Subject: Six-rotor camera drone for bridge and dam inspection, framework tender

Dear design office,

We buy for the road, bridge and water authorities of several regions. Their inspectors now use ropes and lifting platforms to photograph bearings, piers and spillways. We want a six-rotor camera drone for this work, about 500 a year under a framework contract. It should be a mid-priced working tool, and bids are compared on price once the requirements are met.

It carries the inspectors' own cameras: up to 1 kg and 150 mm wide, 100 mm high and 80 mm deep with the lens, with a 1/4-20 tripod thread. The centre of mass is about 35 mm above the base. The picture must stay level while the craft banks 20 degrees in gusts, and the camera must look from 15 degrees up to straight down. The craft should hold its place by satellite when the pilot lets go.

Our depots already charge one type of pack, and the drone must fly on a single one: four lithium cells, 14.8 V, 5 Ah, 540 g, 148 x 46 x 33 mm plus a 12 mm cap at the lead end, with an XT60 plug. We need five minutes of hover with the camera on, and a pack change on site without tools.

Ready to fly, it must fit a van bay 1.2 m wide and 450 mm high. Take-off mass with camera stays under 5 kg. On level ground nothing of the camera carrier may come closer than 15 mm to the floor.

It flies in dry, dusty weather and gets knocked in doorways. A sideways push of 60 N on the end of an arm must not bend it. Inspectors change propellers and legs on site with hand tools. Depots change arms and motors without soldering.

Kind regards,
Joint Purchasing Office

## Design

**What the craft must lift and survive**

1. **Masses and loads.** The parts add up to 3.4 kg with the pack and the wires to about 0.1 kg, so the craft weighs about 4.5 kg with a 1 kg camera. The lift is worked out for 4.4 kg, or 43 N; the last 0.1 kg takes about 3% more power. Such estimates tend to grow, but at the limit of 5 kg hover takes 37 A x (5 / 4.4)^1.5 = 45 A, which gives 5.3 minutes, or 5.0 if the boards and the mount draw their full 2.9 A too. That is no margin, so the mass must stay near 4.5 kg. For the frame I take 22 N of pull at one motor, the most this motor gives on any propeller. The other frame case is the 60 N knock.

**Rotors inside a 1.2 m bay**

2. **13 x 6.5 inch propellers, axes 380 mm from the centre.** Neighbouring axes are then also 380 mm apart, the tips clear by 50 mm, and the width is 760 + 330 = 1,090 mm.
   - 15 inch propellers with the same gap need 431 mm: 862 + 381 = 1,243 mm, too wide.
   - 10 inch propellers need about 30% more hover power, which uses up the flight time in hand.

3. **Direct-drive outrunners, 770 rpm per volt, 20 A.** Each pulls about 13 N at its current limit: 6 x 13 = 78 N, 1.8 times the weight. Hover takes about 0.14 N m at 4,700 rpm: 6 x 0.14 x 492 rad/s = 413 W. At 75% efficiency that is 37 A from the pack.

**A frame that takes doorway knocks**

4. **Square aluminium arms between two plates.** The arms are 10 x 10 x 1 mm tube in 6063-T6. At the plates' edge, 22 N x 286 mm = 6.3 N m on 98 mm³ gives 64 MPa. The weakest section is the wire slot just inside that edge: 5.2 N m on 49 mm³ gives about 105 MPa, against a yield of about 170. Moulded arms would need a tool that 500 craft a year hardly repay.

5. **A ring of the same tube ties the arm tips.** On a free arm, 60 N x 313 mm from the flanking bolts = 18.8 N m, or 190 MPa, and the arm bends. The ring makes all six arms share the push, about 10 N each and 32 MPa. Its tubes add about 230 g. Its corners hang on the outer motor screws, with an aluminium key inside each mitre.

6. **Glass-epoxy plates, 2 mm.** The hub, legs, gear frames, yoke, cheeks, tray and battery shelf are all routed from one thickness of sheet. Aluminium would be nearly half as heavy again at the same thickness. Carbon sheet costs more and screens the aerials.

**Keeping the picture level**

7. **The camera hangs in the middle, between the legs.** A mount on the nose would need ballast at the tail. The landing gear carries the mount and battery, and hangs from the hub on four pairs of rubber bushes, so rotor vibration has to cross rubber to reach the camera.

8. **Roll axis above the camera.** An axis through the camera would need no holding torque, but also an overhung arm behind it. I hang a yoke from an axle held at both ends and accept the pendulum. When the craft accelerates in a 20 degree bank, the camera needs 9.81 x tan 20° x 0.138 m = 0.49 N m, and the mount about 0.1 more. A standard servo holds 0.58 N m steadily, so direct drive is too weak. A 10 mm crank and a link to a pin 18 mm under the axis give at least 1.8 to 1, or 1.04 N m. At the full 25 degrees the need is about 0.75 N m.

9. **Roll bearings.** Two 5 x 11 mm ball bearings sit in the yoke's hub. The front one is pressed in and locates the yoke; the rear one slides, so the two do not fight.

10. **Tilt directly on a second servo.** The camera's centre lies 12 mm under the axis: 9.81 N x 0.012 m = 0.12 N m, well under 0.58. The servo turns 180 degrees and the mount uses 145 of them, so the horn goes on with the servo at mid-travel and the camera about 37 degrees down. A row of holes in the cheeks raises the tray in 7 mm steps for other cameras. The cheeks stand 185 mm apart. The tray has nine slots, 6.5 mm wide, for the 1/4-20 camera screw, which isn't in the model yet.

**Standing clear of the ground**

11. **Curved legs and two skids.** The legs bow outward to leave room for the yoke and cheeks. At 110 degrees down and full roll a cheek passes a rear leg by about 3 mm; with the legs 12 mm further in it would run about 5 mm into it. The feet stand 379 mm apart across and 294 mm lengthwise. The skids are 8 x 2 mm tube in 6061-T4, which takes the 24 mm bend as sold. Standing loaded, a front foot puts 11 N x 121 mm = 1.3 N m on 47 mm³, or 28 MPa, about a quarter of yield.

**One pack, many branches**

12. **The pack lies fore and aft** on a shelf between the gear's uprights. Undo two straps and the plug, and it draws out forward. The plug is also the isolator.

13. **Power.** Two 4 mm² leads feed a heavy-copper board with a fuse for each motor controller, one for the flight board and one for the mount. A fault in the mount therefore leaves the flight board supplied. The connector is specified for 60 A, or 120 A for 10 s, against 37 A in hover and about 95 A in short climbs. Some makers rate an XT60 lower, so its heating is to be tested.

14. **Sensors on gel.** The flight, navigation and satellite boards, 55 g together, stand on four mounts of 0.5 N/mm. That gives about 30 Hz, well below the rotors' 78. The two ribbons that cross the mounts have slack so that they do not stiffen them.

15. **Wires.** Three phase wires run inside each arm and end in a keyed plug. Leads to the mount cross the roll axis in loose loops close to it. No two ribbon sockets on a board have the same number of poles.

**How it is made, at 500 a year**

- Arms and braces: sawn tube, milled or drilled, anodised. Slots and holes go through flat walls.
- Plates: routed laminate, with inside corners of at least 1.2 mm radius.
- Keys, lugs, clamps, blocks and bars: milled 6061, mostly flat shapes.
- Axle plates and link: laser cut, with reamed bores. Socket bracket: laser cut and bent.
- Rods, sleeves and hub: turned 6061. Propeller drivers: turned 7075. Roll axle: 17-4 PH stainless, aged and ground.
- Cover: vacuum-formed 1.3 mm ABS. This asks for 3 degrees of draft and generous radii; an injection tool would be dear for this number.
- Bought: motors, propellers, servos, bearings, rubber and gel mounts, connectors, receiver, screws.

**Putting it together**

1. Fit each motor to its arm with its wires and plug.
2. Bolt the arms between the hub plates, then close the ring and screw it to the tips.
3. Build the mount round its hub, servos and bars.
4. Lay the front gear frame flat. Stack link, axle, mount, shelf, rods and rear frame on it, then add the skids.
5. Bolt the gear under the hub through its rubber bushes.
6. Fit the power board with its controllers, then the upper boards, and plug in.
7. Fit the cover, then the propellers, and the pack last, so that no motor can start under a hand.

Service: pull the pack's plug first. A propeller comes off with one nut. For a leg, pull the skid's rear rubber foot, loosen its set screws and draw it out forward; the leg then unbolts from outside, with a spanner on the knee nut.

**Check against the request**

The model below still lacks the new motor plug and the camera screw, which hold up its release.

- 1 kg camera: lift met by calculation, 1.8 times the weight.
- Camera size: met. 185 mm between the cheeks; a centred camera sweeps a 66 mm radius, with about 80 mm free under the yoke.
- Level at 20 degrees of bank: range met, 25 each way; whether the servo follows gusts fast enough is to be tested.
- Tilt: range met by calculation, 15 + 20 = 35 up and 90 + 20 = 110 down, so that the view holds when the craft pitches 20 degrees in a gust. A range of 20 up and 90 down would have only 5 degrees for that at the top and none at the bottom. The camera's own lead is the only one that crosses the tilt axis, and needs slack for it.
- Hover: 4 Ah of the 5 at 37 A is 6.5 minutes, or 6.3 at 4.5 kg and 5.8 with boards and mount at full current, against 5. To be tested.
- Bay: met, 1,090 mm wide and 416 mm high.
- Take-off mass: 4.5 kg estimated against 5. To be weighed.
- Ground clearance: not shown yet. At full roll and the worst tilt a cheek reaches 188.4 x cos 25° + 94.5 x sin 25° = 211 mm below the roll axis, which stands 230 mm above the floor. That leaves 19 mm, or barely 15 after an estimated 4 mm for what legs and skids give under load. That give and the mount's play have to be worked out before release; the bay's height leaves 34 mm for longer legs. Legs 30 mm shorter would put the cheek 11 mm below the floor.
- 60 N knock: met for the tubes by calculation; the corner joints are to be tested.
- Your pack, and its change without tools: met. Its 46 mm pass between uprights 72 mm apart, with 6 mm free under the ends of the hub's bolts; straps and plug undo by hand.
- Arm and motor change without soldering: missed for a motor alone, because the plug is too wide for the tube; arm and motor change as one unit. The hub plates must also be parted, because the wires rise through a closed slot. The motor needs a keyed plug whose crimped contacts pass the tube singly and snap into the housing afterwards; its room on the controller has to be worked out.
- Legs and propellers on site: met with hand tools; a rear leg's aerial has to be stuck on again.
- Position hold, dust and vibration in the picture: to be tested.
- Price: not costed.

Weak spots:

- The nose propeller and ring enter the picture about 30 degrees above the horizon. When the craft pitches 20 degrees nose down that falls to about 10, and a camera aimed 15 degrees up looks into them. This stays open: we have to ask you which lenses you use and whether that view must be clear in a gust. If it must, the mount has to move out to the nose.
- If the mount jams at full roll, the link's line passes only 6.1 mm from the crank's axis, and the stalled servo pushes 1.76 N m / 6.1 mm = 290 N through the link. The front axle support then carries about 270 N, and x 21.5 mm that is 5.8 N m, or 470 MPa in the bare axle. Plain 303 stainless yields at about 240, half of that, so the axle is 17-4 PH stainless, aged to a yield of about 1,170 MPa, 2.5 times the 470; it costs more. The clamped sleeves help; this needs a test.
- Hard landings on the legs need a drop test.
- There is no pan axis, so the whole craft turns.

design.py (build123d, millimetres) builds the pieces and their assembly, and ends with product, the parts list, where each made piece names the folder of its shop programs. Its other words: bodies: what moves as one, the first standing still; joins: how the copies of a body hold; joints: a tree, each at 0 in the pose drawn; loops: pins that close a linkage; cables: drawn only; order: each copy with the way it comes from, and how far; show: about six seconds of the product at work; carries: the load of its use; yearly: how many are made in a year; spec: the ratings, loads, sizes and flows of such a product; drives: what moves each axis; tools: tool points with their payload; balances: it walks, flies, swims or balances. Part 1 of 3:

FILE: design.py
"""Six-rotor camera drone with a brace ring, crescent legs and a roll and tilt camera mount. The nose points to -y."""
import functools
import math

from build123d import *


# ---- Sheet and screws
SHEET = 2  # black glass-epoxy
M3, M3_CLEAR = 3, 3.2
CUTTER_R = 1.2  # least inside corner of a routed plate

# ---- Arms and brace ring
ARM_Z = 330
ARM_ANGLES = [-90 + 60 * k for k in range(6)]  # the red nose arm first
TUBE, TUBE_WALL = 10, 1
ARM_ROOT, ARM_TIP = 36, 400
MOTOR_R = 380
MOTOR_HOLES = (19, 25)  # M3 cross in the base of a 35 mm outrunner
SHAFT_RELIEF = 6
SCREW_PORT = 6.2  # lets the inner motor screw's head through the lower wall, to bear right under the motor
ROOT_BOLT_R = 41.5
WIRE_SLOT, WIRE_SLOT_R = (17, 7.4, 2), (76, 341)  # for the phase wires: length, width, corner
GROMMET_WALL, GROMMET_FLANGE, GROMMET_T = 0.7, 1, 0.5
TIE_R = 352
RING_R = MOTOR_R + MOTOR_HOLES[0] / 2  # the corners of the ring lie on the outer motor screws
MITRE = 30
KEY, KEY_LEG, KEY_SCREW, KEY_RELIEF = 7.8, 26, 13, 2.5

# ---- Hub
HUB_R = 94
RIM_BOLT_R, RIM_BOLT_SIDE = 87, 6.6  # two bolts flank each arm
HUB_WINDOW = (48, 78, 16)  # inner radius, outer radius, half width of a spoke
HUB_BORE = 26
STACK_PITCH = 45  # flight board standard, M3 on a 45 square
STACK_R = STACK_PITCH / math.sqrt(2)
LUG_ANGLES = (0, 180)
LUG_W, LUG_BACK, LUG_FACE_R = 20, 83, 96.3
ARM_TOP, ARM_BOTTOM = ARM_Z + TUBE / 2, ARM_Z - TUBE / 2
HUB_TOP, HUB_BOTTOM = ARM_TOP + SHEET, ARM_BOTTOM - SHEET

# ---- Dome, from its rim upward
DOME_Z, DOME_H, DOME_WALL = 323, 93, 1.3
DOME_R, SKIRT_H, SKIRT_DRAFT, SKIRT_BLEND = 98.5, 20, 3, 8
CROWN_SIDE, CROWN_CORNER, CROWN_BULGE, CROWN_EDGE = 54, 9, 200, 10
RIDGE_FOOT = 8  # half the angle of the skirt from which a ridge rises
NOTCH_W = 11
DOME_SCREW_R = 98.4  # under the heads of the two screws in the skirt

# ---- Motor, from the arm upward
BELL_D, BELL_FOOT, BELL_TOP, MOTOR_H, BELL_WALL = 35, 9, 33, 38, 1.2
BELL_SEAM, SEAM_W = 30.5, 0.3  # between the cap and the magnets' ring
BASE_D, BASE_H, BASE_THREAD, BEARING_TUBE = 29, 8.5, 6, 12
STATOR_D, STATOR_FOOT, STATOR_H, TEETH, POLES = 28, 12, 18, 12, 14
TOOTH_W, TOOTH_TIP, STATOR_RING, COIL = 2, 1, 15, 1.1
AIR_GAP, MOTOR_SHAFT, SHAFT_PROUD = 0.3, 4, 3
MOTOR_BEARINGS = (2, 26)

# ---- Propeller and its driver
DRIVER_D, DRIVER_H = 20, 7
STUD_D, STUD_H, STUD_THREAD = 6, 21.5, 12  # the thread runs out inside the hub, with no groove
DRIVER_PCD, DRIVER_HOLE, DRIVER_COUNTERBORE, DRIVER_PILOT = 13, 2.7, (5, 2.7), (4.1, 4)
DRIVER_SCREWS = (0, 120, 240)
SERRATIONS, SERRATION_R, SERRATION_DEPTH = (33, 51, 69, 87), 6.5, 0.4  # vee grooves after each screw, which grip the hub
PROP_HUB_D, PROP_HUB_H, PROP_BORE, PROP_MID = 20, 12, 6.1, 6.5
PROP_DRAFT = 1
BLADE_ROOT, BLADE_TAIL, BLADE_CAMBER = 7, 0.3, 0.03
BLADE = [  # radius, chord, thickness, blade angle, sweep: 13 x 6.5 inch
    (11, 12, 5, 0, 0), (19, 15, 4.4, 22, 0), (31, 24, 3.8, 32, 0.5), (46, 29, 3.4, 30, 1), (66, 28, 3, 22, 1),
    (90, 25, 2.5, 16, 0.5), (115, 21, 2, 13, 0), (140, 16, 1.5, 11, -0.5), (157, 11, 1, 10, -1.5), (165, 5, 0.6, 9, -3)]
AEROFOIL = [(0.01, 0.28), (0.05, 0.59), (0.15, 0.89), (0.3, 1), (0.5, 0.88), (0.75, 0.53), (1, 0)]  # NACA four-digit: share of the chord behind the nose, share of the thickness
PROP_ANGLES = (5, 28, -8, 71, 91, 64)
PROP_WASHER = (6.4, 14, 1.2)  # NF E25-514 M6
DRIVER_Z = ARM_TOP + MOTOR_H

# ---- Landing gear. An outline lists x, z, the corner's radius and, where the next side is an arc, its radius (hollow if negative)
FRAME_Y = 35  # inner face of each frame
LEG_Y = FRAME_Y + SHEET
MOUNT_D, MOUNT_H, MOUNT_SPIGOT = 12, 10, (8.5, 2.4)  # a rubber bush above and one below each block's ear, on a spacer that is bolted through
EAR_T, MOUNT_WASHER = 5, (3.2, 12, 1)
GEAR_TOP = HUB_BOTTOM - MOUNT_H
MOUNT_FOOT = GEAR_TOP - EAR_T - MOUNT_H
SKID_X, SKID_Z, SKID_D, SKID_WALL = 189.5, 6.5, 8, 2
SKID_REAR, SKID_FRONT, SKID_BEND, SKID_TURN, SKID_NOSE = 150, -163, 24, 36, 13
PLUG_H = 2
PLUG_STEM, PLUG_CORE, PLUG_RIBS, PLUG_RIB = 8, 2.8, 3, 0.7  # the ribs are 4.4 across until they are knocked in
FOOT_Y, FOOT_D, FOOT_STEM, FOOT_BARB = (-158, 136), 7, 3, 4.2  # rubber feet under each skid
LEG_FOOT = 4  # the leg ends in a fork, above the skid's underside
LEG = [(180.5, LEG_FOOT, 1.5), (197.5, LEG_FOOT, 1.5), (200, 34, 0, 352), (98, GEAR_TOP, 25), (36, GEAR_TOP, 3), (36, 293, 3), (92, 293, 15), (109, 279, 2, 110),
       (67, 231, 5), (67, 217, 5), (100, 217, 6, -208), (183, 34, 0)]
LEG_SLOT = [(189.5, 58, 2), (195, 58, 2, 330), (177, 164, 5), (165, 159, 5, -240)]
LEG_WINDOW = [(162, 165, 6), (173, 173, 6, 380), (118, 269, 2, 60), (98, 229, 3, -260)]
RODS = [(118, 275), (157, 208), (SKID_X, 19)]
ROD_D, ROD_THREAD, ROD_LUG, ROD_CHAMFER = 5, 8, 4.2, 0.2
KNEE_BOLT = (74, 224)
HEAD_BOLTS = [(41, 301), (61, 301)]
FRAME = [(38, 210, 3), (43, 217, 4), (82, 217, 6), (82, 233, 6), (61, 238, 4), (61, 260, 4), (66, 266, 4), (66, GEAR_TOP, 3), (36, GEAR_TOP, 3), (36, 293, 3),
         (44, 289, 4), (44, 264, 4), (50, 260, 4), (50, 238, 4)]
PATCH, PATCH_AT = (18, 22, 2), (-187, 92)  # hook-and-loop, on the rear left leg
CLAMP_W, CLAMP_T, CLAMP_FOOT, CLAMP_TOP, CLAMP_BORE = 17, 6, 3.5, 24, 8.1
CLAMP_OFFSET = 1  # more metal on the side of the set screw
BLOCK_X, BLOCK_W, BLOCK_H, BLOCK_STEP = (36, 80), 12, 16, 66
DAMPER_X, DAMPER_Y = 73, FRAME_Y - BLOCK_W / 2  # beside an arm, where a key passes the boards

# ---- Battery and its shelf
RAIL, RAIL_AT, RAIL_SCREW_Y = 8, (53, 269), 18
SHELF, SHELF_TONGUE, SHELF_WINDOW = (124, 62), (60, 116), (39, 16, 44)  # the pack lies fore and aft, and draws out forward between the uprights
SHELF_Z = RAIL_AT[1] + RAIL / 2
SHELF_PAD, PAD_CORNER = (44, 90, 3), 2
BATTERY, BATTERY_CAP = (148, 46, 33), 12
BATTERY_Z = SHELF_Z + SHEET + SHELF_PAD[2]
STRAP_Y, STRAP_W, STRAP_T = 16, 20, 1.2
POWER_BODY, POWER_SOCKET_L, POWER_PLUG_L, POWER_PITCH, POWER_KEY = (15.6, 8.2), 16, 8, 7.2, 2.5  # XT60
POWER_FLANGE, POWER_SCREWS, M2_5_CLEAR = (28, 3), 22, 2.7  # XT60E: length and thickness of the flange, pitch of its screws
POWER_AT = (-78, -49.5, 286)  # the socket's mouth
BRACKET_T, BRACKET_BEND, BRACKET_EDGE, BRACKET_REACH, BRACKET_PLAY = 2, 2, 5, 19.5, 0.3

# ---- Roll yoke
ROLL_Z, ROLL_RANGE = 230, 25
YOKE_Y = 12.5  # inner face of each yoke plate
YOKE = [(97, 73, 2), (117, 73, 10), (117, 181, 25, 187), (12, 221.5, 5), (12, 242, 11), (-12, 242, 11), (-12, 225, 4), (-82, 215, 6), (-87, 200.5, 8, 187), (-117, 181, 25),
        (-117, 73, 10), (-97, 73, 2), (-97, 171, 15, -167), (-71, 187.5, 10), (-33, 190, 8), (-24, 200.5, 4, -167), (97, 171, 15)]
YOKE_SPACERS = [(-85, 188), (-16, 213), (16, 213), (85, 188)]
SPACER_D = 6
YOKE_SLOT = (112, 28, 4)  # height of its middle, length, width
BAR_X, BAR_T, BAR_SCREWS, BAR_END, BAR_THREAD = 107, 6, (78, 161), 4, 7
ROLL_BEARING, TILT_BEARING = (5, 11, 5, 6.9, 9.1), (4, 9, 4, 5.6, 7.4)  # 685 and 684: bore, outside, width, and where the rings end
ROLL_SEAT, TILT_SEAT = ROLL_BEARING[1] - 0.01, TILT_BEARING[1] - 0.01  # N7
FLOATING_SEAT, BEARING_FLOAT = ROLL_BEARING[1] + 0.01, 0.3  # H7 and deeper, so that the rear roll bearing finds its own place
ROLL_HUB_D, ROLL_SPIGOT, ROLL_HUB_BORE, ROLL_HUB_END = 17, 14, 9.6, YOKE_Y + SHEET  # the bearings lie flush with the ends
AXLE_D, AXLE_L, AXLE_CHAMFER, AXLE_CLEAR = ROLL_BEARING[0] - 0.01, 2 * LEG_Y - 0.4, 0.4, 5.1  # g6, and short, so that its screws clamp frames, sleeves and inner rings
SLEEVE_D, SLEEVE_CHAMFER = 9, 1.2
WASHER = (3.2, 7, 0.5)  # ISO 7089 M3
AXLE_PLATE_T, AXLE_BOLT = 3, (28, 216)
INNER_SLEEVE_L, OUTER_SLEEVE_L = 2 * (ROLL_HUB_END - ROLL_BEARING[2]), FRAME_Y - AXLE_PLATE_T - ROLL_HUB_END
AXLE_PLATE = [(-32, 211, 3), (-7, 211, 4), (0, 205, 5), (7, 211, 4), (32, 211, 3), (32, 221, 3), (0, 242, 9), (-32, 221, 3)]
LINK_PIN, LINK_BOSS = (0, 212), 6
ROLL_SERVO_AT, ROLL_SERVO_ANGLE = (-62, 203.5), 8
CRANK, CRANK_ANGLE = 10, 95  # 1.8 to 1 when level, 2.4 to 1 or more at full roll
LINK_W, LINK_T, LINK_EYE = 7.5, 2, 4.5
BUSH_D, BUSH_BORE, BUSH_FLANGE, BUSH_L = 4.44, 3.1, (7, 1.1), 2.3
CRANK_PIN = (ROLL_SERVO_AT[0] + CRANK * math.cos(math.radians(CRANK_ANGLE)), ROLL_SERVO_AT[1] + CRANK * math.sin(math.radians(CRANK_ANGLE)))
LINK_L = math.dist(CRANK_PIN, LINK_PIN)
VIDEO_PLUG, VIDEO_AT = (14, 4, 8), (56, 201)

# ---- Standard hobby servo: 40 x 20 case, ear holes 49.5 x 10, 25-tooth spline
SERVO_L, SERVO_W, SERVO_UP, SERVO_DOWN, SERVO_AXIS = 40.4, 20, 10, 26.7, 10.1
EARS_L, EARS_T, EAR_PITCH, EAR_HOLE = 54.5, 2.5, (49.5, 10), 4.4
SERVO_BOSS, SPLINE_D, SPLINE_TOP = (13, 1.6), 5.9, 15.4
SERVO_MID = SERVO_AXIS - SERVO_L / 2
EAR_HOLES = [(SERVO_MID + i * EAR_PITCH[0] / 2, j * EAR_PITCH[1] / 2) for i in (-1, 1) for j in (-1, 1)]
SERVO_WINDOW = (SERVO_L + 0.6, SERVO_W + 0.6)
SERVO_LEAD, LEAD_NOTCH = (SERVO_AXIS, 0, 4 - SERVO_DOWN), (3.3, 4.6)  # where the lead leaves the case; depth and width of its notch
HORN_HUB, HORN_FOOT, HORN_T = 9, 12.1, 3
ARM_HORN_TOP, DISC_HORN_TOP, DISC_HORN_D, DISC_PITCH = 17.5, 18, 20, 7

# ---- Tilt tray
TILT_Z, TILT_RANGE = 104, (-35, 110)
CHEEK_X = 92.5  # inner face
CHEEK = [(-27, 47, 2), (27, 47, 2), (27, 59, 3), (11, 61, 4), (11, 119, 10), (-11, 119, 10), (-11, 61, 4), (-27, 59, 3)]
CHEEK_HOLES = range(-1, 6)  # a row at the horn's pitch sets the camera's height
TRAY_Z = 55  # underside
CAMERA_CENTRE = 35  # of a 1 kg camera's mass, above its base
TRAY_END, TRAY_BACK, TRAY_FRONT, TRAY_WAIST, TRAY_BULGE = 22, 54, -29, 68, (62, 160)
CAMERA_SLOT_W, CAMERA_SLOT_PITCH = 6.5, 12  # for a 1/4-20 camera screw
CAMERA_SLOTS = [(-19, 42), (-19, 40), (-16, 19), (-13, 10), (-3, 3)]  # ends of the slots, from the middle outward
STRAP_SLOT = (62, 22, 4)
TRAY_PAD, TRAY_PAD_X = (16, 44, 1), 74
TRAY_BAR, TRAY_SCREW_Y, CHEEK_SCREW_Y = (8, 44, 6), 7, 17
TILT_PIN_D, TILT_PIN_NECK, TILT_PIN_TAIL, CLIP_GROOVE = 7, (5.4, 3), 3, (3.2, 0.65)
PIVOT_BORE, PIVOT_WINDOW = 7.8, (135, 38, 15)
TILT_SERVO_X = BAR_X + BAR_T / 2 + EARS_T
SERVO_TIE_X = 130

# ---- Boards
BOARD_T = 1.6
POWER_BOARD_FLATS, SOCKET_PORT = 126, 8.6  # the ports let a socket spanner down to the root nuts
CONTROLLER, CONTROLLER_R, CONTROLLER_GAP = (46, 26), 59, 4
POWER_PINS, POWER_PIN_D, PIN_TAIL = [(-20, -6), (20, -1)], 2, 1  # plus, minus
HEADER_PITCH, BUS_PIN = 2.54, 0.64
BUS_PINS = [(20, -11 + k * HEADER_PITCH) for k in range(3)]  # data, clock, and the code of the controller's place
MOTOR_SOCKET, MOTOR_SOCKET_AT, MOTOR_PLUG_L = (11.5, 9, 5.2), 2.9, 8  # MR30, side entry: width, depth, height; its mouth; what stands out of it
PHASE_PITCH, PHASE_PIN, PHASE_HOLE = 3.5, 1.5, 1.9
PHASE_PADS = [(k * PHASE_PITCH, MOTOR_SOCKET_AT - 13.2) for k in (-1, 0, 1)]
SOCKET_PEGS = [(s * 6.5, MOTOR_SOCKET_AT - 3.2) for s in (-1, 1)]
CAPACITOR, CAPACITOR_AT, CAPACITOR_PITCH, CAPACITOR_LIFT = (10, 20), (-12.5, -11), 5, 2
CAPACITOR_LEADS = [(CAPACITOR_AT[0] + s * CAPACITOR_PITCH / 2, CAPACITOR_AT[1]) for s in (-1, 1)]
BEAD, BEAD_AT = (8, 6, 3.5), 7  # silicone that beds the can's free end
BATTERY_PAD_R, BATTERY_PAD_ANGLE = (51, 63.5), 240  # plus, minus
STACK_BOARD = 52
STANDOFFS, STANDOFF_THREAD = (8, 20, 12), 6
DAMPER_D, DAMPER_H, DAMPER_STUD, DAMPER_NUT = 10, 10, 6, 5  # gel mounts: with its ribbons the 55 g stack sways at 23 Hz and bobs at 35, against 78 Hz of the rotors in hover
ANTENNA = (25, 4)
RECEIVER, RECEIVER_TAPE, RECEIVER_Y = (36, 22, 7), 1, 46  # under the shelf's rear tongue, in reach from behind
AERIAL, AERIAL_AT, AERIAL_LEAN, COAX = (32, 4, 3), (126, 200), 45, 1.1  # one behind each rear leg, square to each other
POWER_BOARD_Z = HUB_TOP + STANDOFFS[0]
CONTROLLER_Z = POWER_BOARD_Z + BOARD_T + CONTROLLER_GAP
FLIGHT_Z = POWER_BOARD_Z + BOARD_T + DAMPER_H
NAVIGATION_Z = FLIGHT_Z + BOARD_T + STANDOFFS[1]
SATELLITE_Z = NAVIGATION_Z + BOARD_T + STANDOFFS[2]
STACK_TURN = 45

# ---- Plugs and wires. A port lists its board's height, the edge that it faces on the stack, and its place along that edge
PORT_R, OUTLET_R = 25, 66
SOCKET_DEPTH, SOCKET_H, POLE_PITCH, PLUG_OUT, PLUG_GRIP = 7.6, 5.5, 2, 2.5, 0.04  # JST PH, side entry
SERVO_PLUG, SERVO_PLUG_OUT, SERVO_SOCKET, SERVO_SOCKET_TAIL = (14, 7.9, 2.6), 4.5, (10.5, 10, 4.2), 1.5  # JR servo plug and its shrouded socket
LOOM_ANGLE, LOOM_R, LOOM_TIE = 60, 74.6, (55.5, 252)  # where a lead to the mount passes the hub, and is tied to an upright
LOOMS = {"roll": (-1, 1), "tilt": (1, 1), "camera": (1, -1)}  # the corner at which each comes down
THREE_POLE = {**{name: (POWER_BOARD_Z, sy * (90 - sx * (90 - LOOM_ANGLE)) - STACK_TURN, 0) for name, (sx, sy) in LOOMS.items()}, "receiver": (FLIGHT_Z, 0, 10)}
# No two ribbon sockets on a board have the same number of poles, so that each ribbon fits its own socket only
FOUR_POLE = {"supply out": (POWER_BOARD_Z, 180, 0), "supply in": (FLIGHT_Z, 180, 0), "satellite out": (NAVIGATION_Z, 270, 0), "satellite in": (SATELLITE_Z, 270, 0)}
FIVE_POLE = {"mount in": (POWER_BOARD_Z, 0, -4), "mount out": (FLIGHT_Z, 0, -4)}
SIX_POLE = {"link out": (FLIGHT_Z, 90, 0), "link in": (NAVIGATION_Z, 90, 0)}
RIBBON_PORTS = {**FOUR_POLE, **FIVE_POLE, **SIX_POLE}
RIBBON_SLACK = 8  # in the two ribbons that cross the gel mounts, so that they stay softer than the gel
PORT_KINDS = {"Three-pole": THREE_POLE, "Four-pole": FOUR_POLE, "Five-pole": FIVE_POLE, "Six-pole": SIX_POLE}
BATTERY_WIRE, PHASE_WIRE, CORE = 4, 2.4, 1.2  # over 4 and 1.5 mm2 of copper; a core has 0.22 mm2 in the ribbons and 0.34 in the servo leads

UP = (Align.CENTER, Align.CENTER, Align.MIN)
DOWN = (Align.CENTER, Align.CENTER, Align.MAX)
SIDES = (-1, 1)
ABOVE, BELOW, FRONT, REAR, LEFT, RIGHT = (0, 0, 1), (0, 0, -1), (0, -1, 0), (0, 1, 0), (-1, 0, 0), (1, 0, 0)


def polar(r, angle, side=0.0):
    """The point at radius r along that angle, moved sideways to the left."""
    c, s = math.cos(math.radians(angle)), math.sin(math.radians(angle))
    return r * c - side * s, r * s + side * c


def outline(corners):
    """A sketch from corners (x, y, radius[, radius of the arc to the next corner]), anticlockwise."""
    with BuildSketch() as sketch:
        with BuildLine():
            for a, b in zip(corners, corners[1:] + corners[:1]):
                RadiusArc(a[:2], b[:2], -a[3]) if len(a) > 3 else Line(a[:2], b[:2])
        make_face()
        for x, y, radius, *_ in corners:
            if radius:
                fillet(sketch.vertices().sort_by_distance((x, y, 0))[0], radius)
    return sketch.sketch


def turned(profile):
    """The half section (r, z) of a round piece, to be revolved about z."""
    with BuildSketch(Plane.XZ) as sketch:
        with BuildLine():
            Polyline(*profile, close=True)
        make_face()
    return sketch.sketch


# ================================================================ Airframe

def make_arm():
    with BuildPart() as arm:
        with BuildSketch(Plane.YZ.offset(ARM_ROOT)):
            Rectangle(TUBE, TUBE)
            Rectangle(TUBE - 2 * TUBE_WALL, TUBE - 2 * TUBE_WALL, mode=Mode.SUBTRACT)
        extrude(amount=ARM_TIP - ARM_ROOT)
        with Locations((ROOT_BOLT_R, 0), *[(MOTOR_R + s * MOTOR_HOLES[0] / 2, 0) for s in SIDES]):
            Hole(M3_CLEAR / 2)
        with BuildSketch():
            with Locations((MOTOR_R, 0)):
                Circle(SHAFT_RELIEF / 2)
            with Locations(*[(r, 0) for r in WIRE_SLOT_R]):
                RectangleRounded(*WIRE_SLOT)
        extrude(amount=TUBE, mode=Mode.SUBTRACT)
        with Locations((MOTOR_R - MOTOR_HOLES[0] / 2, 0)):
            Cylinder(SCREW_PORT / 2, TUBE, align=DOWN, mode=Mode.SUBTRACT)
    return arm.part


def make_brace():
    """Along x, with the outside of the ring toward +y."""
    lean = TUBE / 2 * math.tan(math.radians(MITRE))
    with BuildPart() as brace:
        with BuildSketch():
            Polygon((-RING_R / 2 + lean, -TUBE / 2), (RING_R / 2 - lean, -TUBE / 2), (RING_R / 2 + lean, TUBE / 2), (-RING_R / 2 - lean, TUBE / 2), align=None)
        extrude(amount=TUBE / 2, both=True)
        Box(2 * RING_R, TUBE - 2 * TUBE_WALL, TUBE - 2 * TUBE_WALL, mode=Mode.SUBTRACT)
        with GridLocations(RING_R, 0, 2, 1):
            Hole(M3_CLEAR / 2)  # half of the motor screw's hole lies in each mitre
        with GridLocations(RING_R - 2 * KEY_SCREW, 0, 2, 1):
            Cylinder(M3_CLEAR / 2, TUBE, align=DOWN, mode=Mode.SUBTRACT)
    return brace.part


KEY_ANGLES = (90 + MITRE, -90 - MITRE)


def make_corner_key():
    """Sits in the mitre of two braces."""
    heel, (left, right) = KEY / 2 / math.cos(math.radians(MITRE)), KEY_ANGLES
    corners = [(heel, 0, 2), (*polar(KEY_LEG, left, -KEY / 2), 2), (*polar(KEY_LEG, left, KEY / 2), 2), (-heel, 0, 0),
               (*polar(KEY_LEG, right, -KEY / 2), 2), (*polar(KEY_LEG, right, KEY / 2), 2)]
    with BuildPart() as key:
        extrude(outline(corners), amount=KEY)
        with Locations((-heel - KEY_RELIEF / 2, 0)):
            Hole(KEY_RELIEF)  # clears the inner corner of the mitre
        Hole(M3_CLEAR / 2)
        with Locations(*[polar(KEY_SCREW, a) for a in KEY_ANGLES]):
            Hole(M3 / 2)
    return key.part


RIM_BOLTS = [polar(RIM_BOLT_R, a, s * RIM_BOLT_SIDE) for a in (*ARM_ANGLES, *LUG_ANGLES) for s in SIDES]
ROOT_BOLTS = [polar(ROOT_BOLT_R, a) for a in ARM_ANGLES]
DAMPERS = [(sx * DAMPER_X, sy * DAMPER_Y) for sy in SIDES for sx in SIDES]
STACK_POSTS = [polar(STACK_R, a) for a in range(0, 360, 90)]


def hub_sketch():
    """A ring on six spokes, one over each arm."""
    inner, outer, spoke = HUB_WINDOW
    near, far = math.sqrt(inner**2 - spoke**2), math.sqrt(outer**2 - spoke**2)
    window = outline([(*polar(near, -30, spoke), 5), (*polar(far, -30, spoke), 5, outer), (*polar(far, 30, -spoke), 5), (*polar(near, 30, -spoke), 5, -inner)])
    with BuildSketch() as sketch:
        Circle(HUB_R)
        with PolarLocations(0, 6):
            add(window, mode=Mode.SUBTRACT)
        with Locations(*RIM_BOLTS, *ROOT_BOLTS, *DAMPERS):
            Circle(M3_CLEAR / 2, mode=Mode.SUBTRACT)
    return sketch.sketch


def round_slot(more):
    """The wire slot, larger all round."""
    length, width, corner = WIRE_SLOT
    return length + 2 * more, width + 2 * more, corner + more


def make_lower_hub_plate():
    with BuildPart() as plate:
        extrude(hub_sketch(), amount=SHEET)
    return plate.part


def make_upper_hub_plate():
    with BuildPart() as plate:
        extrude(hub_sketch(), amount=SHEET)
        Hole(HUB_BORE / 2)
        with Locations(*STACK_POSTS):
            Hole(M3_CLEAR / 2)
        with BuildSketch():
            with PolarLocations(WIRE_SLOT_R[0], 6, ARM_ANGLES[0]):
                RectangleRounded(*round_slot(GROMMET_FLANGE + 0.3))
        extrude(amount=SHEET, mode=Mode.SUBTRACT)
    return plate.part


def make_dome_lug():
    """Spaces the hub plates and takes a screw of the dome."""
    edge = math.sqrt(LUG_FACE_R**2 - (LUG_W / 2) ** 2)
    with BuildPart() as lug:
        extrude(outline([(LUG_BACK, -LUG_W / 2, 1), (edge, -LUG_W / 2, 1, LUG_FACE_R), (edge, LUG_W / 2, 1), (LUG_BACK, LUG_W / 2, 1)]), amount=TUBE)
        with Locations(*[(RIM_BOLT_R, s * RIM_BOLT_SIDE) for s in SIDES]):
            Hole(M3_CLEAR / 2)
        with Locations(Plane((LUG_FACE_R, 0, TUBE / 2), z_dir=(1, 0, 0))):
            Hole(M3 / 2)
    return lug.part


def dome_section(z, side, corner, bulge):
    """Eight arcs: a square with a corner on each axis, its sides bulged. With all three radii equal it is a circle."""
    reach = bulge - side / 2
    centre = 0 if reach < 1e-6 else math.sqrt((bulge - corner) ** 2 - reach**2 / 2) - reach / math.sqrt(2)
    half = RIDGE_FOOT if reach < 1e-6 else math.degrees(math.asin(reach / math.sqrt(2) / (bulge - corner)))
    on_corner = lambda a, t: (*polar(centre + corner * math.cos(math.radians(t)), a, corner * math.sin(math.radians(t))), z)
    arcs = []
    for a in range(0, 360, 90):
        arcs.append(Edge.make_three_point_arc(on_corner(a, -half), on_corner(a, 0), on_corner(a, half)))
        arcs.append(Edge.make_three_point_arc(on_corner(a, half), (*polar(side / 2, a + 45), z), on_corner(a + 90, -half)))
    return Face(Wire(arcs))


@functools.cache
def dome_body(wall=0.0, below=0.0):
    """The dome as a solid, less a wall, with its skirt run on below the rim."""
    lean = math.tan(math.radians(SKIRT_DRAFT))
    ring = lambda z, r: dome_section(z, 2 * r, r, r)
    with BuildPart() as dome:
        loft([ring(-below, DOME_R - wall + below * lean), ring(SKIRT_H - 0.35 * wall, DOME_R - wall - SKIRT_H * lean),
              dome_section(DOME_H - wall, CROWN_SIDE - 0.8 * wall, CROWN_CORNER - 0.4 * wall, CROWN_BULGE)], ruled=True)
        fillet(dome.edges().filter_by(Plane.XY).group_by(Axis.Z)[1], SKIRT_BLEND - wall)
        fillet(dome.faces().sort_by(Axis.Z)[-1].edges(), CROWN_EDGE - wall)
    return dome.part


def make_dome():
    with BuildPart() as dome:
        add(dome_body())
        add(dome_body(DOME_WALL, 1), mode=Mode.SUBTRACT)
        with PolarLocations(DOME_R, 6, ARM_ANGLES[0]):
            Box(TUBE, NOTCH_W, 2 * (ARM_TOP - DOME_Z), mode=Mode.SUBTRACT)
        with Locations(Plane((0, 0, ARM_Z - DOME_Z), z_dir=(1, 0, 0))):
            Hole(M3_CLEAR / 2)
    return dome.part


# ================================================================ Propeller

def blade_section(radius, chord, thickness, angle, sweep, hand):
    """A cambered aerofoil with a round nose and a thin tail. Hand 1 turns anticlockwise seen from above, -1 clockwise."""
    def point(share, swell, side):
        half = swell * thickness / 2 + share * BLADE_TAIL / 2
        y, z = polar((0.5 - share) * chord, angle, 4 * BLADE_CAMBER * chord * share * (1 - share) + side * half)
        return Vector(radius, hand * (sweep + y), PROP_MID + z)

    stations = [*[(*row, 1) for row in reversed(AEROFOIL)], (0, 0, 0), *[(*row, -1) for row in AEROFOIL]]
    points = [point(*station) for station in stations]
    skin = Edge.make_spline(points, parameters=[1 - side * math.sqrt(share) for share, _, side in stations])
    return Face(Wire([skin, Edge.make_line(points[-1], points[0])]))


def propeller(hand):
    """A bought propeller with a solid hub."""
    lean = math.tan(math.radians(PROP_DRAFT))
    with BuildPart() as blade:
        loft([blade_section(*row, hand) for row in BLADE])
        extrude(blade_section(*BLADE[0], hand), amount=BLADE[0][0] - BLADE_ROOT, dir=(-1, 0, 0))
    with BuildPart() as prop:
        revolve(turned([(0, 0), (PROP_HUB_D / 2 - PROP_MID * lean, 0), (PROP_HUB_D / 2, PROP_MID), (PROP_HUB_D / 2 - (PROP_HUB_H - PROP_MID) * lean, PROP_HUB_H), (0, PROP_HUB_H)]))
        with PolarLocations(0, 2):
            add(blade.part)
        Hole(PROP_BORE / 2)
    return prop.part


def make_clockwise_propeller():
    return propeller(-1)


def make_anticlockwise_propeller():
    return propeller(1)


DRIVER_PROFILE = [(DRIVER_D / 2 - 0.5, 0), (DRIVER_D / 2, 0.5), (DRIVER_D / 2, DRIVER_H - 0.3), (DRIVER_D / 2 - 0.3, DRIVER_H), (STUD_D / 2, DRIVER_H),
                  (STUD_D / 2, DRIVER_H + STUD_H - 0.7), (STUD_D / 2 - 0.7, DRIVER_H + STUD_H)]
SERRATION_ANGLES = [a + b for a in DRIVER_SCREWS for b in SERRATIONS]


def make_propeller_driver():
    with BuildPart() as driver:
        revolve(turned([(0, 0), *DRIVER_PROFILE, (0, DRIVER_H + STUD_H)]))
        Cylinder(DRIVER_PILOT[0] / 2, DRIVER_PILOT[1], align=UP, mode=Mode.SUBTRACT)  # centres on the motor's shaft
        with Locations(*[(*polar(DRIVER_PCD / 2, a), DRIVER_H) for a in DRIVER_SCREWS]):
            CounterBoreHole(DRIVER_HOLE / 2, DRIVER_COUNTERBORE[0] / 2, DRIVER_COUNTERBORE[1])
        for a in SERRATION_ANGLES:
            with BuildSketch(Plane((*polar(SERRATION_R, a), DRIVER_H), x_dir=ABOVE, z_dir=(*polar(1, a), 0))):
                RegularPolygon(SERRATION_DEPTH, 4)
            extrude(amount=DRIVER_D / 2 - SERRATION_R, mode=Mode.SUBTRACT)
    return driver.part


# ================================================================ Landing gear

def make_leg():
    with BuildPart() as leg:
        with BuildSketch() as sketch:
            add(outline(LEG))
            add(outline(LEG_SLOT), mode=Mode.SUBTRACT)
            add(outline(LEG_WINDOW), mode=Mode.SUBTRACT)
            with Locations(RODS[1]):
                Circle(ROD_LUG)
            fillet(sketch.vertices().filter_by(lambda v: math.dist((v.X, v.Y), RODS[1]) < ROD_LUG + 0.01 and v.Y != RODS[1][1]), 2)
            with Locations((SKID_X, SKID_Z)):
                Circle(SKID_D / 2 + 0.1, mode=Mode.SUBTRACT)
            fillet(sketch.vertices().filter_by(lambda v: math.dist((v.X, v.Y), (SKID_X, LEG_FOOT)) < SKID_D / 2), 0.5)
        extrude(amount=SHEET)
        with Locations(*RODS, KNEE_BOLT, *HEAD_BOLTS):
            Hole(M3_CLEAR / 2)
    return leg.part


def both_sides(points):
    return [(s * x, *rest) for x, *rest in points for s in SIDES]


def make_gear_frame():
    x, z = LINK_PIN
    boss = [(-LINK_BOSS - 1, FRAME[0][1], 3), (x, z - LINK_BOSS - 2, LINK_BOSS), (LINK_BOSS + 1, FRAME[0][1], 3)]
    with BuildPart() as frame:
        extrude(outline(boss + FRAME + [(-u, v, r) for u, v, r in reversed(FRAME)]), amount=SHEET)
        with Locations(*both_sides([KNEE_BOLT, *HEAD_BOLTS, RAIL_AT, AXLE_BOLT]), LINK_PIN):
            Hole(M3_CLEAR / 2)
        with Locations((0, ROLL_Z)):
            Hole(AXLE_CLEAR / 2)
    return frame.part


def rod(length, d=ROD_D, lead_in=ROD_CHAMFER):
    with BuildPart() as part:
        Cylinder(d / 2, length, align=UP)
        chamfer(part.edges().filter_by(GeomType.CIRCLE), lead_in)
        Cylinder(M3 / 2, ROD_THREAD, align=UP, mode=Mode.SUBTRACT)
        with Locations((0, 0, length)):
            Cylinder(M3 / 2, ROD_THREAD, align=DOWN, mode=Mode.SUBTRACT)
    return part.part


LEG_ROD_L, FOOT_ROD_L = 2 * LEG_Y, 2 * (LEG_Y - CLAMP_T)


def make_leg_rod():
    return rod(LEG_ROD_L)


def make_foot_rod():
    return rod(FOOT_ROD_L)


def clamp_blank():
    low, shoulder, high = CLAMP_FOOT - SKID_Z, CLAMP_T, CLAMP_TOP - SKID_Z
    left, right = CLAMP_OFFSET - CLAMP_W / 2, CLAMP_OFFSET + CLAMP_W / 2
    with BuildPart() as blank:
        extrude(outline([(left, low, 1), (right, low, 1), (right, shoulder, 4), (4.5, high, 4), (-4.5, high, 4), (left, shoulder, 4)]), amount=CLAMP_T)
    return blank.part


def make_skid_clamp():
    """Its origin is on the skid's axis; the set screw comes from +x. The bore is open below, where the skid stands out."""
    with BuildPart() as clamp:
        add(clamp_blank())
        Hole(CLAMP_BORE / 2)
        with Locations((0, RODS[2][1] - SKID_Z)):
            Hole(M3_CLEAR / 2)
        with Locations(Plane((0, 0, CLAMP_T / 2), z_dir=(1, 0, 0))):
            Cylinder(M3 / 2, CLAMP_W, align=UP, mode=Mode.SUBTRACT)
    return clamp.part


SKID_TIP = (SKID_FRONT - SKID_BEND * math.sin(math.radians(SKID_TURN)) - SKID_NOSE * math.cos(math.radians(SKID_TURN)),
            SKID_BEND * (1 - math.cos(math.radians(SKID_TURN))) + SKID_NOSE * math.sin(math.radians(SKID_TURN)))


def make_skid():
    with BuildPart() as skid:
        with BuildLine(Plane.YZ) as path:
            Line((SKID_REAR, 0), (SKID_FRONT, 0))
            bend = JernArc((SKID_FRONT, 0), (-1, 0), SKID_BEND, -SKID_TURN)
            Line(bend @ 1, SKID_TIP)
        with BuildSketch(Plane.XZ.offset(-SKID_REAR)):
            Circle(SKID_D / 2)
            Circle(SKID_D / 2 - SKID_WALL, mode=Mode.SUBTRACT)
        sweep(path=path.line)
        with Locations(*[(0, y) for y in FOOT_Y]):
            Cylinder(FOOT_STEM / 2, SKID_D, align=DOWN, mode=Mode.SUBTRACT)
    return skid.part


def make_damper_block():
    """Its origin is on top of the ear, which lies between two rubber bushes."""
    with BuildPart() as block:
        with Locations((sum(BLOCK_X) / 2 - DAMPER_X, 0)):
            Box(BLOCK_X[1] - BLOCK_X[0], BLOCK_W, BLOCK_H, align=DOWN)
        with Locations((BLOCK_STEP - DAMPER_X, 0, -EAR_T)):
            Box(BLOCK_X[1] - BLOCK_STEP, BLOCK_W, BLOCK_H, align=(Align.MIN, Align.CENTER, Align.MAX), mode=Mode.SUBTRACT)
        Hole(MOUNT_SPIGOT[0] / 2)
        with Locations(*[Plane((x - DAMPER_X, 0, z - GEAR_TOP), z_dir=(0, 1, 0)) for x, z in HEAD_BOLTS]):
            Hole(M3 / 2)
    return block.part


def make_battery_rail():
    with BuildPart() as rail:
        Box(RAIL, 2 * FRAME_Y, RAIL)
        with GridLocations(0, 2 * RAIL_SCREW_Y, 1, 2):
            Hole(M3 / 2)
        with Locations(*[Plane((0, s * FRAME_Y, 0), z_dir=(0, s, 0)) for s in SIDES]):
            Hole(M3 / 2, ROD_THREAD)
    return rail.part


def make_battery_shelf():
    with BuildPart() as shelf:
        with BuildSketch() as sketch:
            Rectangle(*SHELF)
            Rectangle(*SHELF_TONGUE)
            fillet(sketch.vertices(), 3)
            with GridLocations(BATTERY[1] + STRAP_T, 2 * STRAP_Y, 2, 2):
                RectangleRounded(3, STRAP_W + 1, CUTTER_R, mode=Mode.SUBTRACT)
            with GridLocations(2 * SHELF_WINDOW[0], 0, 2, 1):
                RectangleRounded(*SHELF_WINDOW[1:], 5, mode=Mode.SUBTRACT)
        extrude(amount=SHEET)
        with GridLocations(2 * RAIL_AT[0], 2 * RAIL_SCREW_Y, 2, 2):
            Hole(M3_CLEAR / 2)
    return shelf.part


BRACKET_AT = (POWER_AT[0], -LEG_Y - SHEET, POWER_AT[2] + POWER_FLANGE[1])  # on the front left leg, level with the bracket's underside
BRACKET_HOLES = [(-x - BRACKET_AT[0], z - BRACKET_AT[2]) for x, z in HEAD_BOLTS]
BRACKET_LEFT, BRACKET_TAB, BRACKET_TOP = -POWER_SCREWS / 2 - BRACKET_EDGE, [BRACKET_HOLES[1][0] - BRACKET_EDGE, BRACKET_HOLES[0][0] + BRACKET_EDGE], BRACKET_HOLES[0][1] + BRACKET_EDGE
BRACKET_ROUND = BRACKET_BEND + BRACKET_T


def bracket_floor():
    """From the start of the bend forward, with the socket's opening."""
    socket_y = POWER_AT[1] - BRACKET_AT[1]
    with BuildSketch() as floor:
        add(outline([(BRACKET_LEFT, -BRACKET_REACH, 3), (BRACKET_TAB[1], -BRACKET_REACH, 10), (BRACKET_TAB[1], -BRACKET_ROUND, 0), (BRACKET_LEFT, -BRACKET_ROUND, 3)]))
        with Locations((0, socket_y)):
            RectangleRounded(*[size + 2 * BRACKET_PLAY for size in POWER_BODY], 0.8, mode=Mode.SUBTRACT)
            with GridLocations(POWER_SCREWS, 0, 2, 1):
                Circle(M2_5_CLEAR / 2, mode=Mode.SUBTRACT)
    return floor.sketch


def bracket_tab():
    """From the end of the bend upward."""
    left, right = BRACKET_TAB
    with BuildSketch() as tab:
        add(outline([(left, BRACKET_ROUND, 0), (right, BRACKET_ROUND, 0), (right, BRACKET_TOP, 3), (left, BRACKET_TOP, 3)]))
        with Locations(*BRACKET_HOLES):
            Circle(M3_CLEAR / 2, mode=Mode.SUBTRACT)
    return tab.sketch


def make_socket_bracket():
    """Takes the push and pull on the power socket into two screws of the leg."""
    with BuildPart() as bracket:
        extrude(bracket_floor(), amount=BRACKET_T)
        extrude(Plane.XZ * bracket_tab(), amount=BRACKET_T, dir=FRONT)
        with BuildSketch(Plane.YZ.offset(BRACKET_TAB[0])):
            with Locations((-BRACKET_ROUND, BRACKET_ROUND)):
                Circle(BRACKET_ROUND)
                Circle(BRACKET_BEND, mode=Mode.SUBTRACT)
                Rectangle(BRACKET_ROUND, BRACKET_ROUND, align=(Align.MIN, Align.MAX), mode=Mode.INTERSECT)
        extrude(amount=BRACKET_TAB[1] - BRACKET_TAB[0])
    return bracket.part


def pad(length, width, thickness):
    with BuildPart() as part:
        with BuildSketch():
            RectangleRounded(length, width, PAD_CORNER)
        extrude(amount=thickness)
    return part.part


def make_battery_pad():
    return pad(*SHELF_PAD)


# ================================================================ Camera mount

ROLL_SERVO_PLACE = Location((*ROLL_SERVO_AT, 0), (0, 0, 180 + ROLL_SERVO_ANGLE))  # in the yoke's outline
ROLL_EARS = [tuple((ROLL_SERVO_PLACE * Pos(*p)).position)[:2] for p in EAR_HOLES]


def make_yoke_plate():
    with BuildPart() as plate:
        with BuildSketch():
            add(outline(YOKE))
            with Locations(ROLL_SERVO_PLACE * Pos(SERVO_MID, 0)):
                RectangleRounded(*SERVO_WINDOW, CUTTER_R, mode=Mode.SUBTRACT)
            with Locations(ROLL_SERVO_PLACE * Pos(SERVO_AXIS, 0)):
                RectangleRounded(2 * LEAD_NOTCH[0], LEAD_NOTCH[1], CUTTER_R, mode=Mode.SUBTRACT)
            with Locations((-BAR_X, YOKE_SLOT[0])):
                SlotOverall(*YOKE_SLOT[1:], rotation=90, mode=Mode.SUBTRACT)
        extrude(amount=SHEET)
        with Locations(*YOKE_SPACERS, *ROLL_EARS, *both_sides([(BAR_X, z) for z in BAR_SCREWS])):
            Hole(M3_CLEAR / 2)
        with Locations((0, ROLL_Z)):
            Hole(ROLL_SPIGOT / 2 + 0.05)
    return plate.part


ROLL_HUB_OUTSIDE = [(ROLL_SPIGOT / 2 - 0.33, ROLL_HUB_END), (ROLL_SPIGOT / 2 - 0.03, ROLL_HUB_END - 0.3), (ROLL_SPIGOT / 2 - 0.03, YOKE_Y), (ROLL_HUB_D / 2, YOKE_Y)]
ROLL_HUB_INSIDE = {side: [(seat / 2 + 0.3, ROLL_HUB_END), (seat / 2, ROLL_HUB_END - 0.3), (seat / 2, INNER_SLEEVE_L / 2 - deeper), (ROLL_HUB_BORE / 2, INNER_SLEEVE_L / 2 - deeper)]
                   for side, seat, deeper in ((-1, ROLL_SEAT, 0), (1, FLOATING_SEAT, BEARING_FLOAT))}


def make_roll_hub():
    """The front bearing, at -z, is pressed in and locates the yoke; the rear one slides."""
    front, rear = [[(r, side * z) for r, z in ROLL_HUB_INSIDE[side][::-1] + ROLL_HUB_OUTSIDE] for side in SIDES]
    with BuildPart() as hub:
        revolve(turned(rear + front[::-1]))
    return hub.part


def make_roll_axle():
    """Runs through both frames, which it loads in their own plane; it draws out from outside."""
    return rod(AXLE_L, AXLE_D, AXLE_CHAMFER)


def axle_sleeve(length):
    """Chamfered, so that it touches a bearing's inner ring only."""
    with BuildPart() as sleeve:
        Cylinder(SLEEVE_D / 2, length, align=UP)
        chamfer(sleeve.edges().filter_by(GeomType.CIRCLE), SLEEVE_CHAMFER)
        Hole(AXLE_CLEAR / 2)
    return sleeve.part


def make_inner_sleeve():
    return axle_sleeve(INNER_SLEEVE_L)


def make_outer_sleeve():
    return axle_sleeve(OUTER_SLEEVE_L)


def make_axle_plate():
    with BuildPart() as plate:
        extrude(outline(AXLE_PLATE), amount=AXLE_PLATE_T)
        with Locations((0, ROLL_Z)):
            Hole(ROLL_BEARING[0] / 2)
        with Locations(*both_sides([AXLE_BOLT])):
            Hole(M3 / 2)
        with Locations(LINK_PIN):
            Hole(M3_CLEAR / 2)
    return plate.part


def make_roll_link():
    with BuildPart() as link:
        with BuildSketch():
            with Locations((LINK_L / 2, 0)):
                SlotCenterToCenter(LINK_L, LINK_W)
        extrude(amount=LINK_T)
        with Locations((0, 0), (LINK_L, 0)):
            Hole(LINK_EYE / 2)
    return link.part


BUSH_PROFILE = [(BUSH_FLANGE[0] / 2, 0), (BUSH_FLANGE[0] / 2, BUSH_FLANGE[1]), (BUSH_D / 2, BUSH_FLANGE[1]), (BUSH_D / 2, BUSH_FLANGE[1] + BUSH_L)]


def make_link_bush():
    with BuildPart() as bush:
        revolve(turned([(BUSH_BORE / 2, 0), *BUSH_PROFILE, (BUSH_BORE / 2, BUSH_PROFILE[-1][1])]))
    return bush.part


def yoke_bar():
    """Stands between the yoke plates; its origin is on the tilt axis, x points down and z outward."""
    with BuildPart() as bar:
        with Locations((TILT_Z - sum(BAR_SCREWS) / 2, 0)):
            Box(BAR_SCREWS[1] - BAR_SCREWS[0] + 2 * BAR_END, 2 * YOKE_Y, BAR_T, align=UP)
        with Locations(*[Plane((TILT_Z - z, s * YOKE_Y, BAR_T / 2), z_dir=(0, s, 0)) for z in BAR_SCREWS for s in SIDES]):
            Hole(M3 / 2, BAR_THREAD)
    return bar.part


def make_servo_bar():
    with BuildPart() as bar:
        add(yoke_bar())
        with BuildSketch():
            with Locations((SERVO_MID, 0)):
                RectangleRounded(*SERVO_WINDOW, 1.6)
        extrude(amount=BAR_T, mode=Mode.SUBTRACT)
        with Locations(*EAR_HOLES):
            Hole(M3 / 2)
    return bar.part


def make_pivot_bar():
    with BuildPart() as bar:
        add(yoke_bar())
        with Locations((0, 0, BAR_T)):
            CounterBoreHole(PIVOT_BORE / 2, TILT_SEAT / 2, TILT_BEARING[2])
        with BuildSketch():
            with Locations((TILT_Z - PIVOT_WINDOW[0], 0)):
                RectangleRounded(*PIVOT_WINDOW[1:], 4)
        extrude(amount=BAR_T, mode=Mode.SUBTRACT)
    return bar.part


TILT_PIN_END = BAR_X + BAR_T / 2 - CHEEK_X - SHEET  # from the cheek to the bearing's outer face
TILT_PIN_SHOULDER = TILT_PIN_END - TILT_BEARING[2]
TILT_PIN_PROFILE = [(TILT_PIN_D / 2 - 0.3, 0), (TILT_PIN_D / 2, 0.3), (TILT_PIN_D / 2, TILT_PIN_SHOULDER - TILT_PIN_NECK[1]), (TILT_PIN_NECK[0] / 2, TILT_PIN_SHOULDER - TILT_PIN_NECK[1] / 2),
                    (TILT_PIN_NECK[0] / 2, TILT_PIN_SHOULDER), (TILT_BEARING[0] / 2, TILT_PIN_SHOULDER), (TILT_BEARING[0] / 2, TILT_PIN_END + TILT_PIN_TAIL - 0.4),
                    (TILT_BEARING[0] / 2 - 0.4, TILT_PIN_END + TILT_PIN_TAIL)]
TILT_PIN_THREAD = 7


def make_tilt_pin():
    with BuildPart() as pin:
        revolve(turned([(0, 0), *TILT_PIN_PROFILE, (0, TILT_PIN_PROFILE[-1][1])]))
        Cylinder(M3 / 2, TILT_PIN_THREAD, align=UP, mode=Mode.SUBTRACT)
        with BuildSketch(Plane.XY.offset(TILT_PIN_END)):  # groove for a DIN 6799 clip
            Circle(TILT_PIN_D / 2)
            Circle(CLIP_GROOVE[0] / 2, mode=Mode.SUBTRACT)
        extrude(amount=CLIP_GROOVE[1], mode=Mode.SUBTRACT)
    return pin.part


TRAY_BAR_X, TRAY_BAR_Z = CHEEK_X - TRAY_BAR[0] / 2, TRAY_Z - TRAY_BAR[2] / 2


def make_cheek():
    with BuildPart() as cheek:
        extrude(outline(CHEEK), amount=SHEET)
        with Locations(*[(0, TILT_Z - k * DISC_PITCH) for k in CHEEK_HOLES], *both_sides([(CHEEK_SCREW_Y, TRAY_BAR_Z)])):
            Hole(M3_CLEAR / 2)
    return cheek.part


def make_tray():
    back, front = TRAY_BULGE
    corners = [(CHEEK_X, -TRAY_END, 1), (CHEEK_X, TRAY_END, 1), (TRAY_WAIST, TRAY_END, 20), (0, TRAY_BACK + 12, back), (-TRAY_WAIST, TRAY_END, 20),
               (-CHEEK_X, TRAY_END, 1), (-CHEEK_X, -TRAY_END, 1), (-TRAY_WAIST + 10, -TRAY_END, 40), (0, TRAY_FRONT - 1, front), (TRAY_WAIST - 10, -TRAY_END, 40)]
    with BuildPart() as tray:
        with BuildSketch():
            add(outline(corners))
            for k in range(1 - len(CAMERA_SLOTS), len(CAMERA_SLOTS)):
                near, far = CAMERA_SLOTS[abs(k)]
                with Locations((k * CAMERA_SLOT_PITCH, (near + far) / 2)):
                    SlotCenterToCenter(far - near, CAMERA_SLOT_W, rotation=90, mode=Mode.SUBTRACT)
            with GridLocations(2 * STRAP_SLOT[0], 0, 2, 1):
                SlotOverall(*STRAP_SLOT[1:], rotation=90, mode=Mode.SUBTRACT)
        extrude(amount=SHEET)
        with GridLocations(2 * TRAY_BAR_X, 2 * TRAY_SCREW_Y, 2, 2):
            Hole(M3_CLEAR / 2)
    return tray.part


def make_tray_bar():
    with BuildPart() as bar:
        Box(*TRAY_BAR)
        with GridLocations(0, 2 * TRAY_SCREW_Y, 1, 2):
            Hole(M3 / 2)
        with Locations(*[Plane((0, s * CHEEK_SCREW_Y, 0), z_dir=(1, 0, 0)) for s in SIDES]):
            Hole(M3 / 2)
    return bar.part


def make_tray_pad():
    return pad(*TRAY_PAD)


# ================================================================ Circuit boards, bare

def on_controller(angle, u, v):
    """A point of the controller over that arm, in the hub's x and y."""
    return polar(CONTROLLER_R + v, angle, -u)


BATTERY_PAD_HOLE, LEAD_D = 4, 0.8
BATTERY_PADS = [polar(r, BATTERY_PAD_ANGLE) for r in BATTERY_PAD_R]

def make_distribution_board():
    with BuildPart() as board:
        with BuildSketch() as sketch:
            RegularPolygon(POWER_BOARD_FLATS / 2, 6, major_radius=False)
            fillet(sketch.vertices(), 10)
        extrude(amount=BOARD_T)
        with Locations(*STACK_POSTS):
            Hole(M3_CLEAR / 2)
        with Locations(*ROOT_BOLTS):
            Hole(SOCKET_PORT / 2)
        with Locations(*BATTERY_PADS):
            Hole(BATTERY_PAD_HOLE / 2)
        with Locations(*[on_controller(a, *p) for a in ARM_ANGLES for p in POWER_PINS]):
            Hole(POWER_PIN_D / 2 + 0.1)
        with Locations(*[on_controller(a, *p) for a in ARM_ANGLES for p in BUS_PINS]):
            Hole(0.5)
    return board.part


def make_motor_controller():
    with BuildPart() as board:
        with BuildSketch():
            RectangleRounded(*CONTROLLER, 1.5)
        extrude(amount=BOARD_T)
        with Locations(*POWER_PINS):
            Hole(POWER_PIN_D / 2 + 0.1)
        with Locations(*BUS_PINS, *CAPACITOR_LEADS, *SOCKET_PEGS):
            Hole(0.5)
        with Locations(*PHASE_PADS):
            Hole(PHASE_HOLE / 2)
    return board.part


def stack_board():
    with BuildPart() as board:
        with BuildSketch():
            RectangleRounded(STACK_BOARD, STACK_BOARD, 3.5)
        extrude(amount=BOARD_T)
        with GridLocations(STACK_PITCH, STACK_PITCH, 2, 2):
            Hole(M3_CLEAR / 2)
    return board.part


def make_flight_board():
    return stack_board()


def make_navigation_board():
    return stack_board()


def make_satellite_board():
    return stack_board()


# ================================================================ Bought units

def make_motor_base():
    with BuildPart() as base:
        revolve(turned([(0, 0), (BASE_D / 2, 0), (BELL_D / 2 - 1, BASE_H - 2), (BELL_D / 2 - 1, BASE_H), (BEARING_TUBE / 2, BASE_H), (BEARING_TUBE / 2, STATOR_FOOT + STATOR_H), (0, STATOR_FOOT + STATOR_H)]))
        with PolarLocations(BASE_D / 2, 4, 45):
            Cylinder(4.5, 2 * BASE_H, mode=Mode.SUBTRACT)  # air for the windings
        with Locations(*[(s * MOTOR_HOLES[0] / 2, 0) for s in SIDES], *[(0, s * MOTOR_HOLES[1] / 2) for s in SIDES]):
            Cylinder(M3 / 2, BASE_THREAD, align=UP, mode=Mode.SUBTRACT)
        Hole(PIVOT_BORE / 2)
        Cylinder(TILT_BEARING[1] / 2, MOTOR_BEARINGS[0] + TILT_BEARING[2], align=UP, mode=Mode.SUBTRACT)
        with Locations((0, 0, MOTOR_BEARINGS[1])):
            Cylinder(TILT_BEARING[1] / 2, TILT_BEARING[2], align=UP, mode=Mode.SUBTRACT)
    return base.part


def make_motor_stator():
    with BuildPart() as stator:
        with BuildSketch(Plane.XY.offset(STATOR_FOOT)):
            Circle(STATOR_D / 2)
            Circle(STATOR_D / 2 - TOOTH_TIP, mode=Mode.SUBTRACT)
            with PolarLocations(STATOR_D / 2, TEETH, 180 / TEETH):
                Rectangle(4 * TOOTH_TIP, 1.5, mode=Mode.SUBTRACT)
            with PolarLocations((STATOR_D - TOOTH_TIP) / 4, TEETH):
                Rectangle((STATOR_D - TOOTH_TIP) / 2, TOOTH_W)
            Circle(STATOR_RING / 2)
            Circle(BEARING_TUBE / 2, mode=Mode.SUBTRACT)
        extrude(amount=STATOR_H)
    return stator.part


def make_motor_windings():
    inner, outer = STATOR_RING / 2 + 0.7, STATOR_D / 2 - TOOTH_TIP - 0.3
    with BuildPart() as windings:
        with PolarLocations((inner + outer) / 2, TEETH):
            with Locations((0, 0, STATOR_FOOT + STATOR_H / 2)):
                Box(outer - inner, TOOTH_W + 2 * COIL, STATOR_H + 4 * COIL)
                Box(outer - inner, TOOTH_W, STATOR_H, mode=Mode.SUBTRACT)
        with BuildSketch(Plane.XY.offset(STATOR_FOOT - 3 * COIL)):  # the links between the coils
            Circle(inner + 2)
            Circle(inner, mode=Mode.SUBTRACT)
        extrude(amount=COIL)
    return windings.part


def make_motor_bell():
    inside = BELL_D / 2 - BELL_WALL
    with BuildPart() as bell:
        revolve(turned([(MOTOR_SHAFT / 2, STATOR_FOOT + STATOR_H + 0.3), (3, STATOR_FOOT + STATOR_H + 0.3), (4, BELL_TOP), (DRIVER_D / 2 - 1, BELL_TOP), (DRIVER_D / 2, MOTOR_H - 2.5), (inside, BELL_TOP - 1),
                        (inside, BELL_FOOT), (BELL_D / 2, BELL_FOOT), (BELL_D / 2, BELL_SEAM - SEAM_W), (BELL_D / 2 - SEAM_W, BELL_SEAM), (BELL_D / 2, BELL_SEAM + SEAM_W),
                        (BELL_D / 2, BELL_TOP), (DRIVER_D / 2, MOTOR_H), (MOTOR_SHAFT / 2, MOTOR_H)]))
        with PolarLocations((DRIVER_D / 2 + inside) / 2, 6, 30):
            with Locations((0, 0, BELL_TOP - 1)):
                Cylinder(2.5, MOTOR_H - BELL_TOP + 1, align=UP, mode=Mode.SUBTRACT)  # vents
        with Locations((0, 0, MOTOR_H)):
            with PolarLocations(DRIVER_PCD / 2, len(DRIVER_SCREWS)):
                Hole(1.25, MOTOR_H - BELL_TOP)
    return bell.part


def make_motor_magnets():
    outer, inner = BELL_D / 2 - BELL_WALL, STATOR_D / 2 + AIR_GAP
    with BuildPart() as magnets:
        with BuildSketch(Plane.XY.offset(STATOR_FOOT - 1)):
            Circle(outer)
            Circle(inner, mode=Mode.SUBTRACT)
        extrude(amount=STATOR_H + 1)
        with Locations((0, 0, STATOR_FOOT)):
            with PolarLocations(outer, POLES):
                Box(6, 1.2, STATOR_H, align=UP, mode=Mode.SUBTRACT)
    return magnets.part


def make_motor_shaft():
    """With its circlip under the lower bearing."""
    r, clip = MOTOR_SHAFT / 2, MOTOR_BEARINGS[0] - 0.1
    with BuildPart() as shaft:
        revolve(turned([(0, 0.3), (r, 0.3), (r, clip - 0.6), (3.5, clip - 0.6), (3.5, clip), (r, clip), (r, MOTOR_H + SHAFT_PROUD - 0.3), (r - 0.3, MOTOR_H + SHAFT_PROUD), (0, MOTOR_H + SHAFT_PROUD)]))
    return shaft.part


def make_ring(bore, outside, width):
    with BuildPart() as ring:
        Cylinder(outside / 2, width, align=UP)
        Hole(bore / 2)
    return ring.part


def make_motor_bearing():
    return make_ring(MOTOR_SHAFT + 0.04, *TILT_BEARING[1:3])


def make_inner_ring(bearing):
    return make_ring(bearing[0], bearing[3], bearing[2])


def make_outer_ring(bearing):
    """With its shields and balls."""
    _, outside, width, inner, lip = bearing
    with BuildPart() as ring:
        revolve(turned([(lip / 2, 0), (outside / 2, 0), (outside / 2, width), (lip / 2, width), (lip / 2, width - 0.3), (inner / 2 + 0.05, width - 0.3), (inner / 2 + 0.05, 0.3), (lip / 2, 0.3)]))
    return ring.part
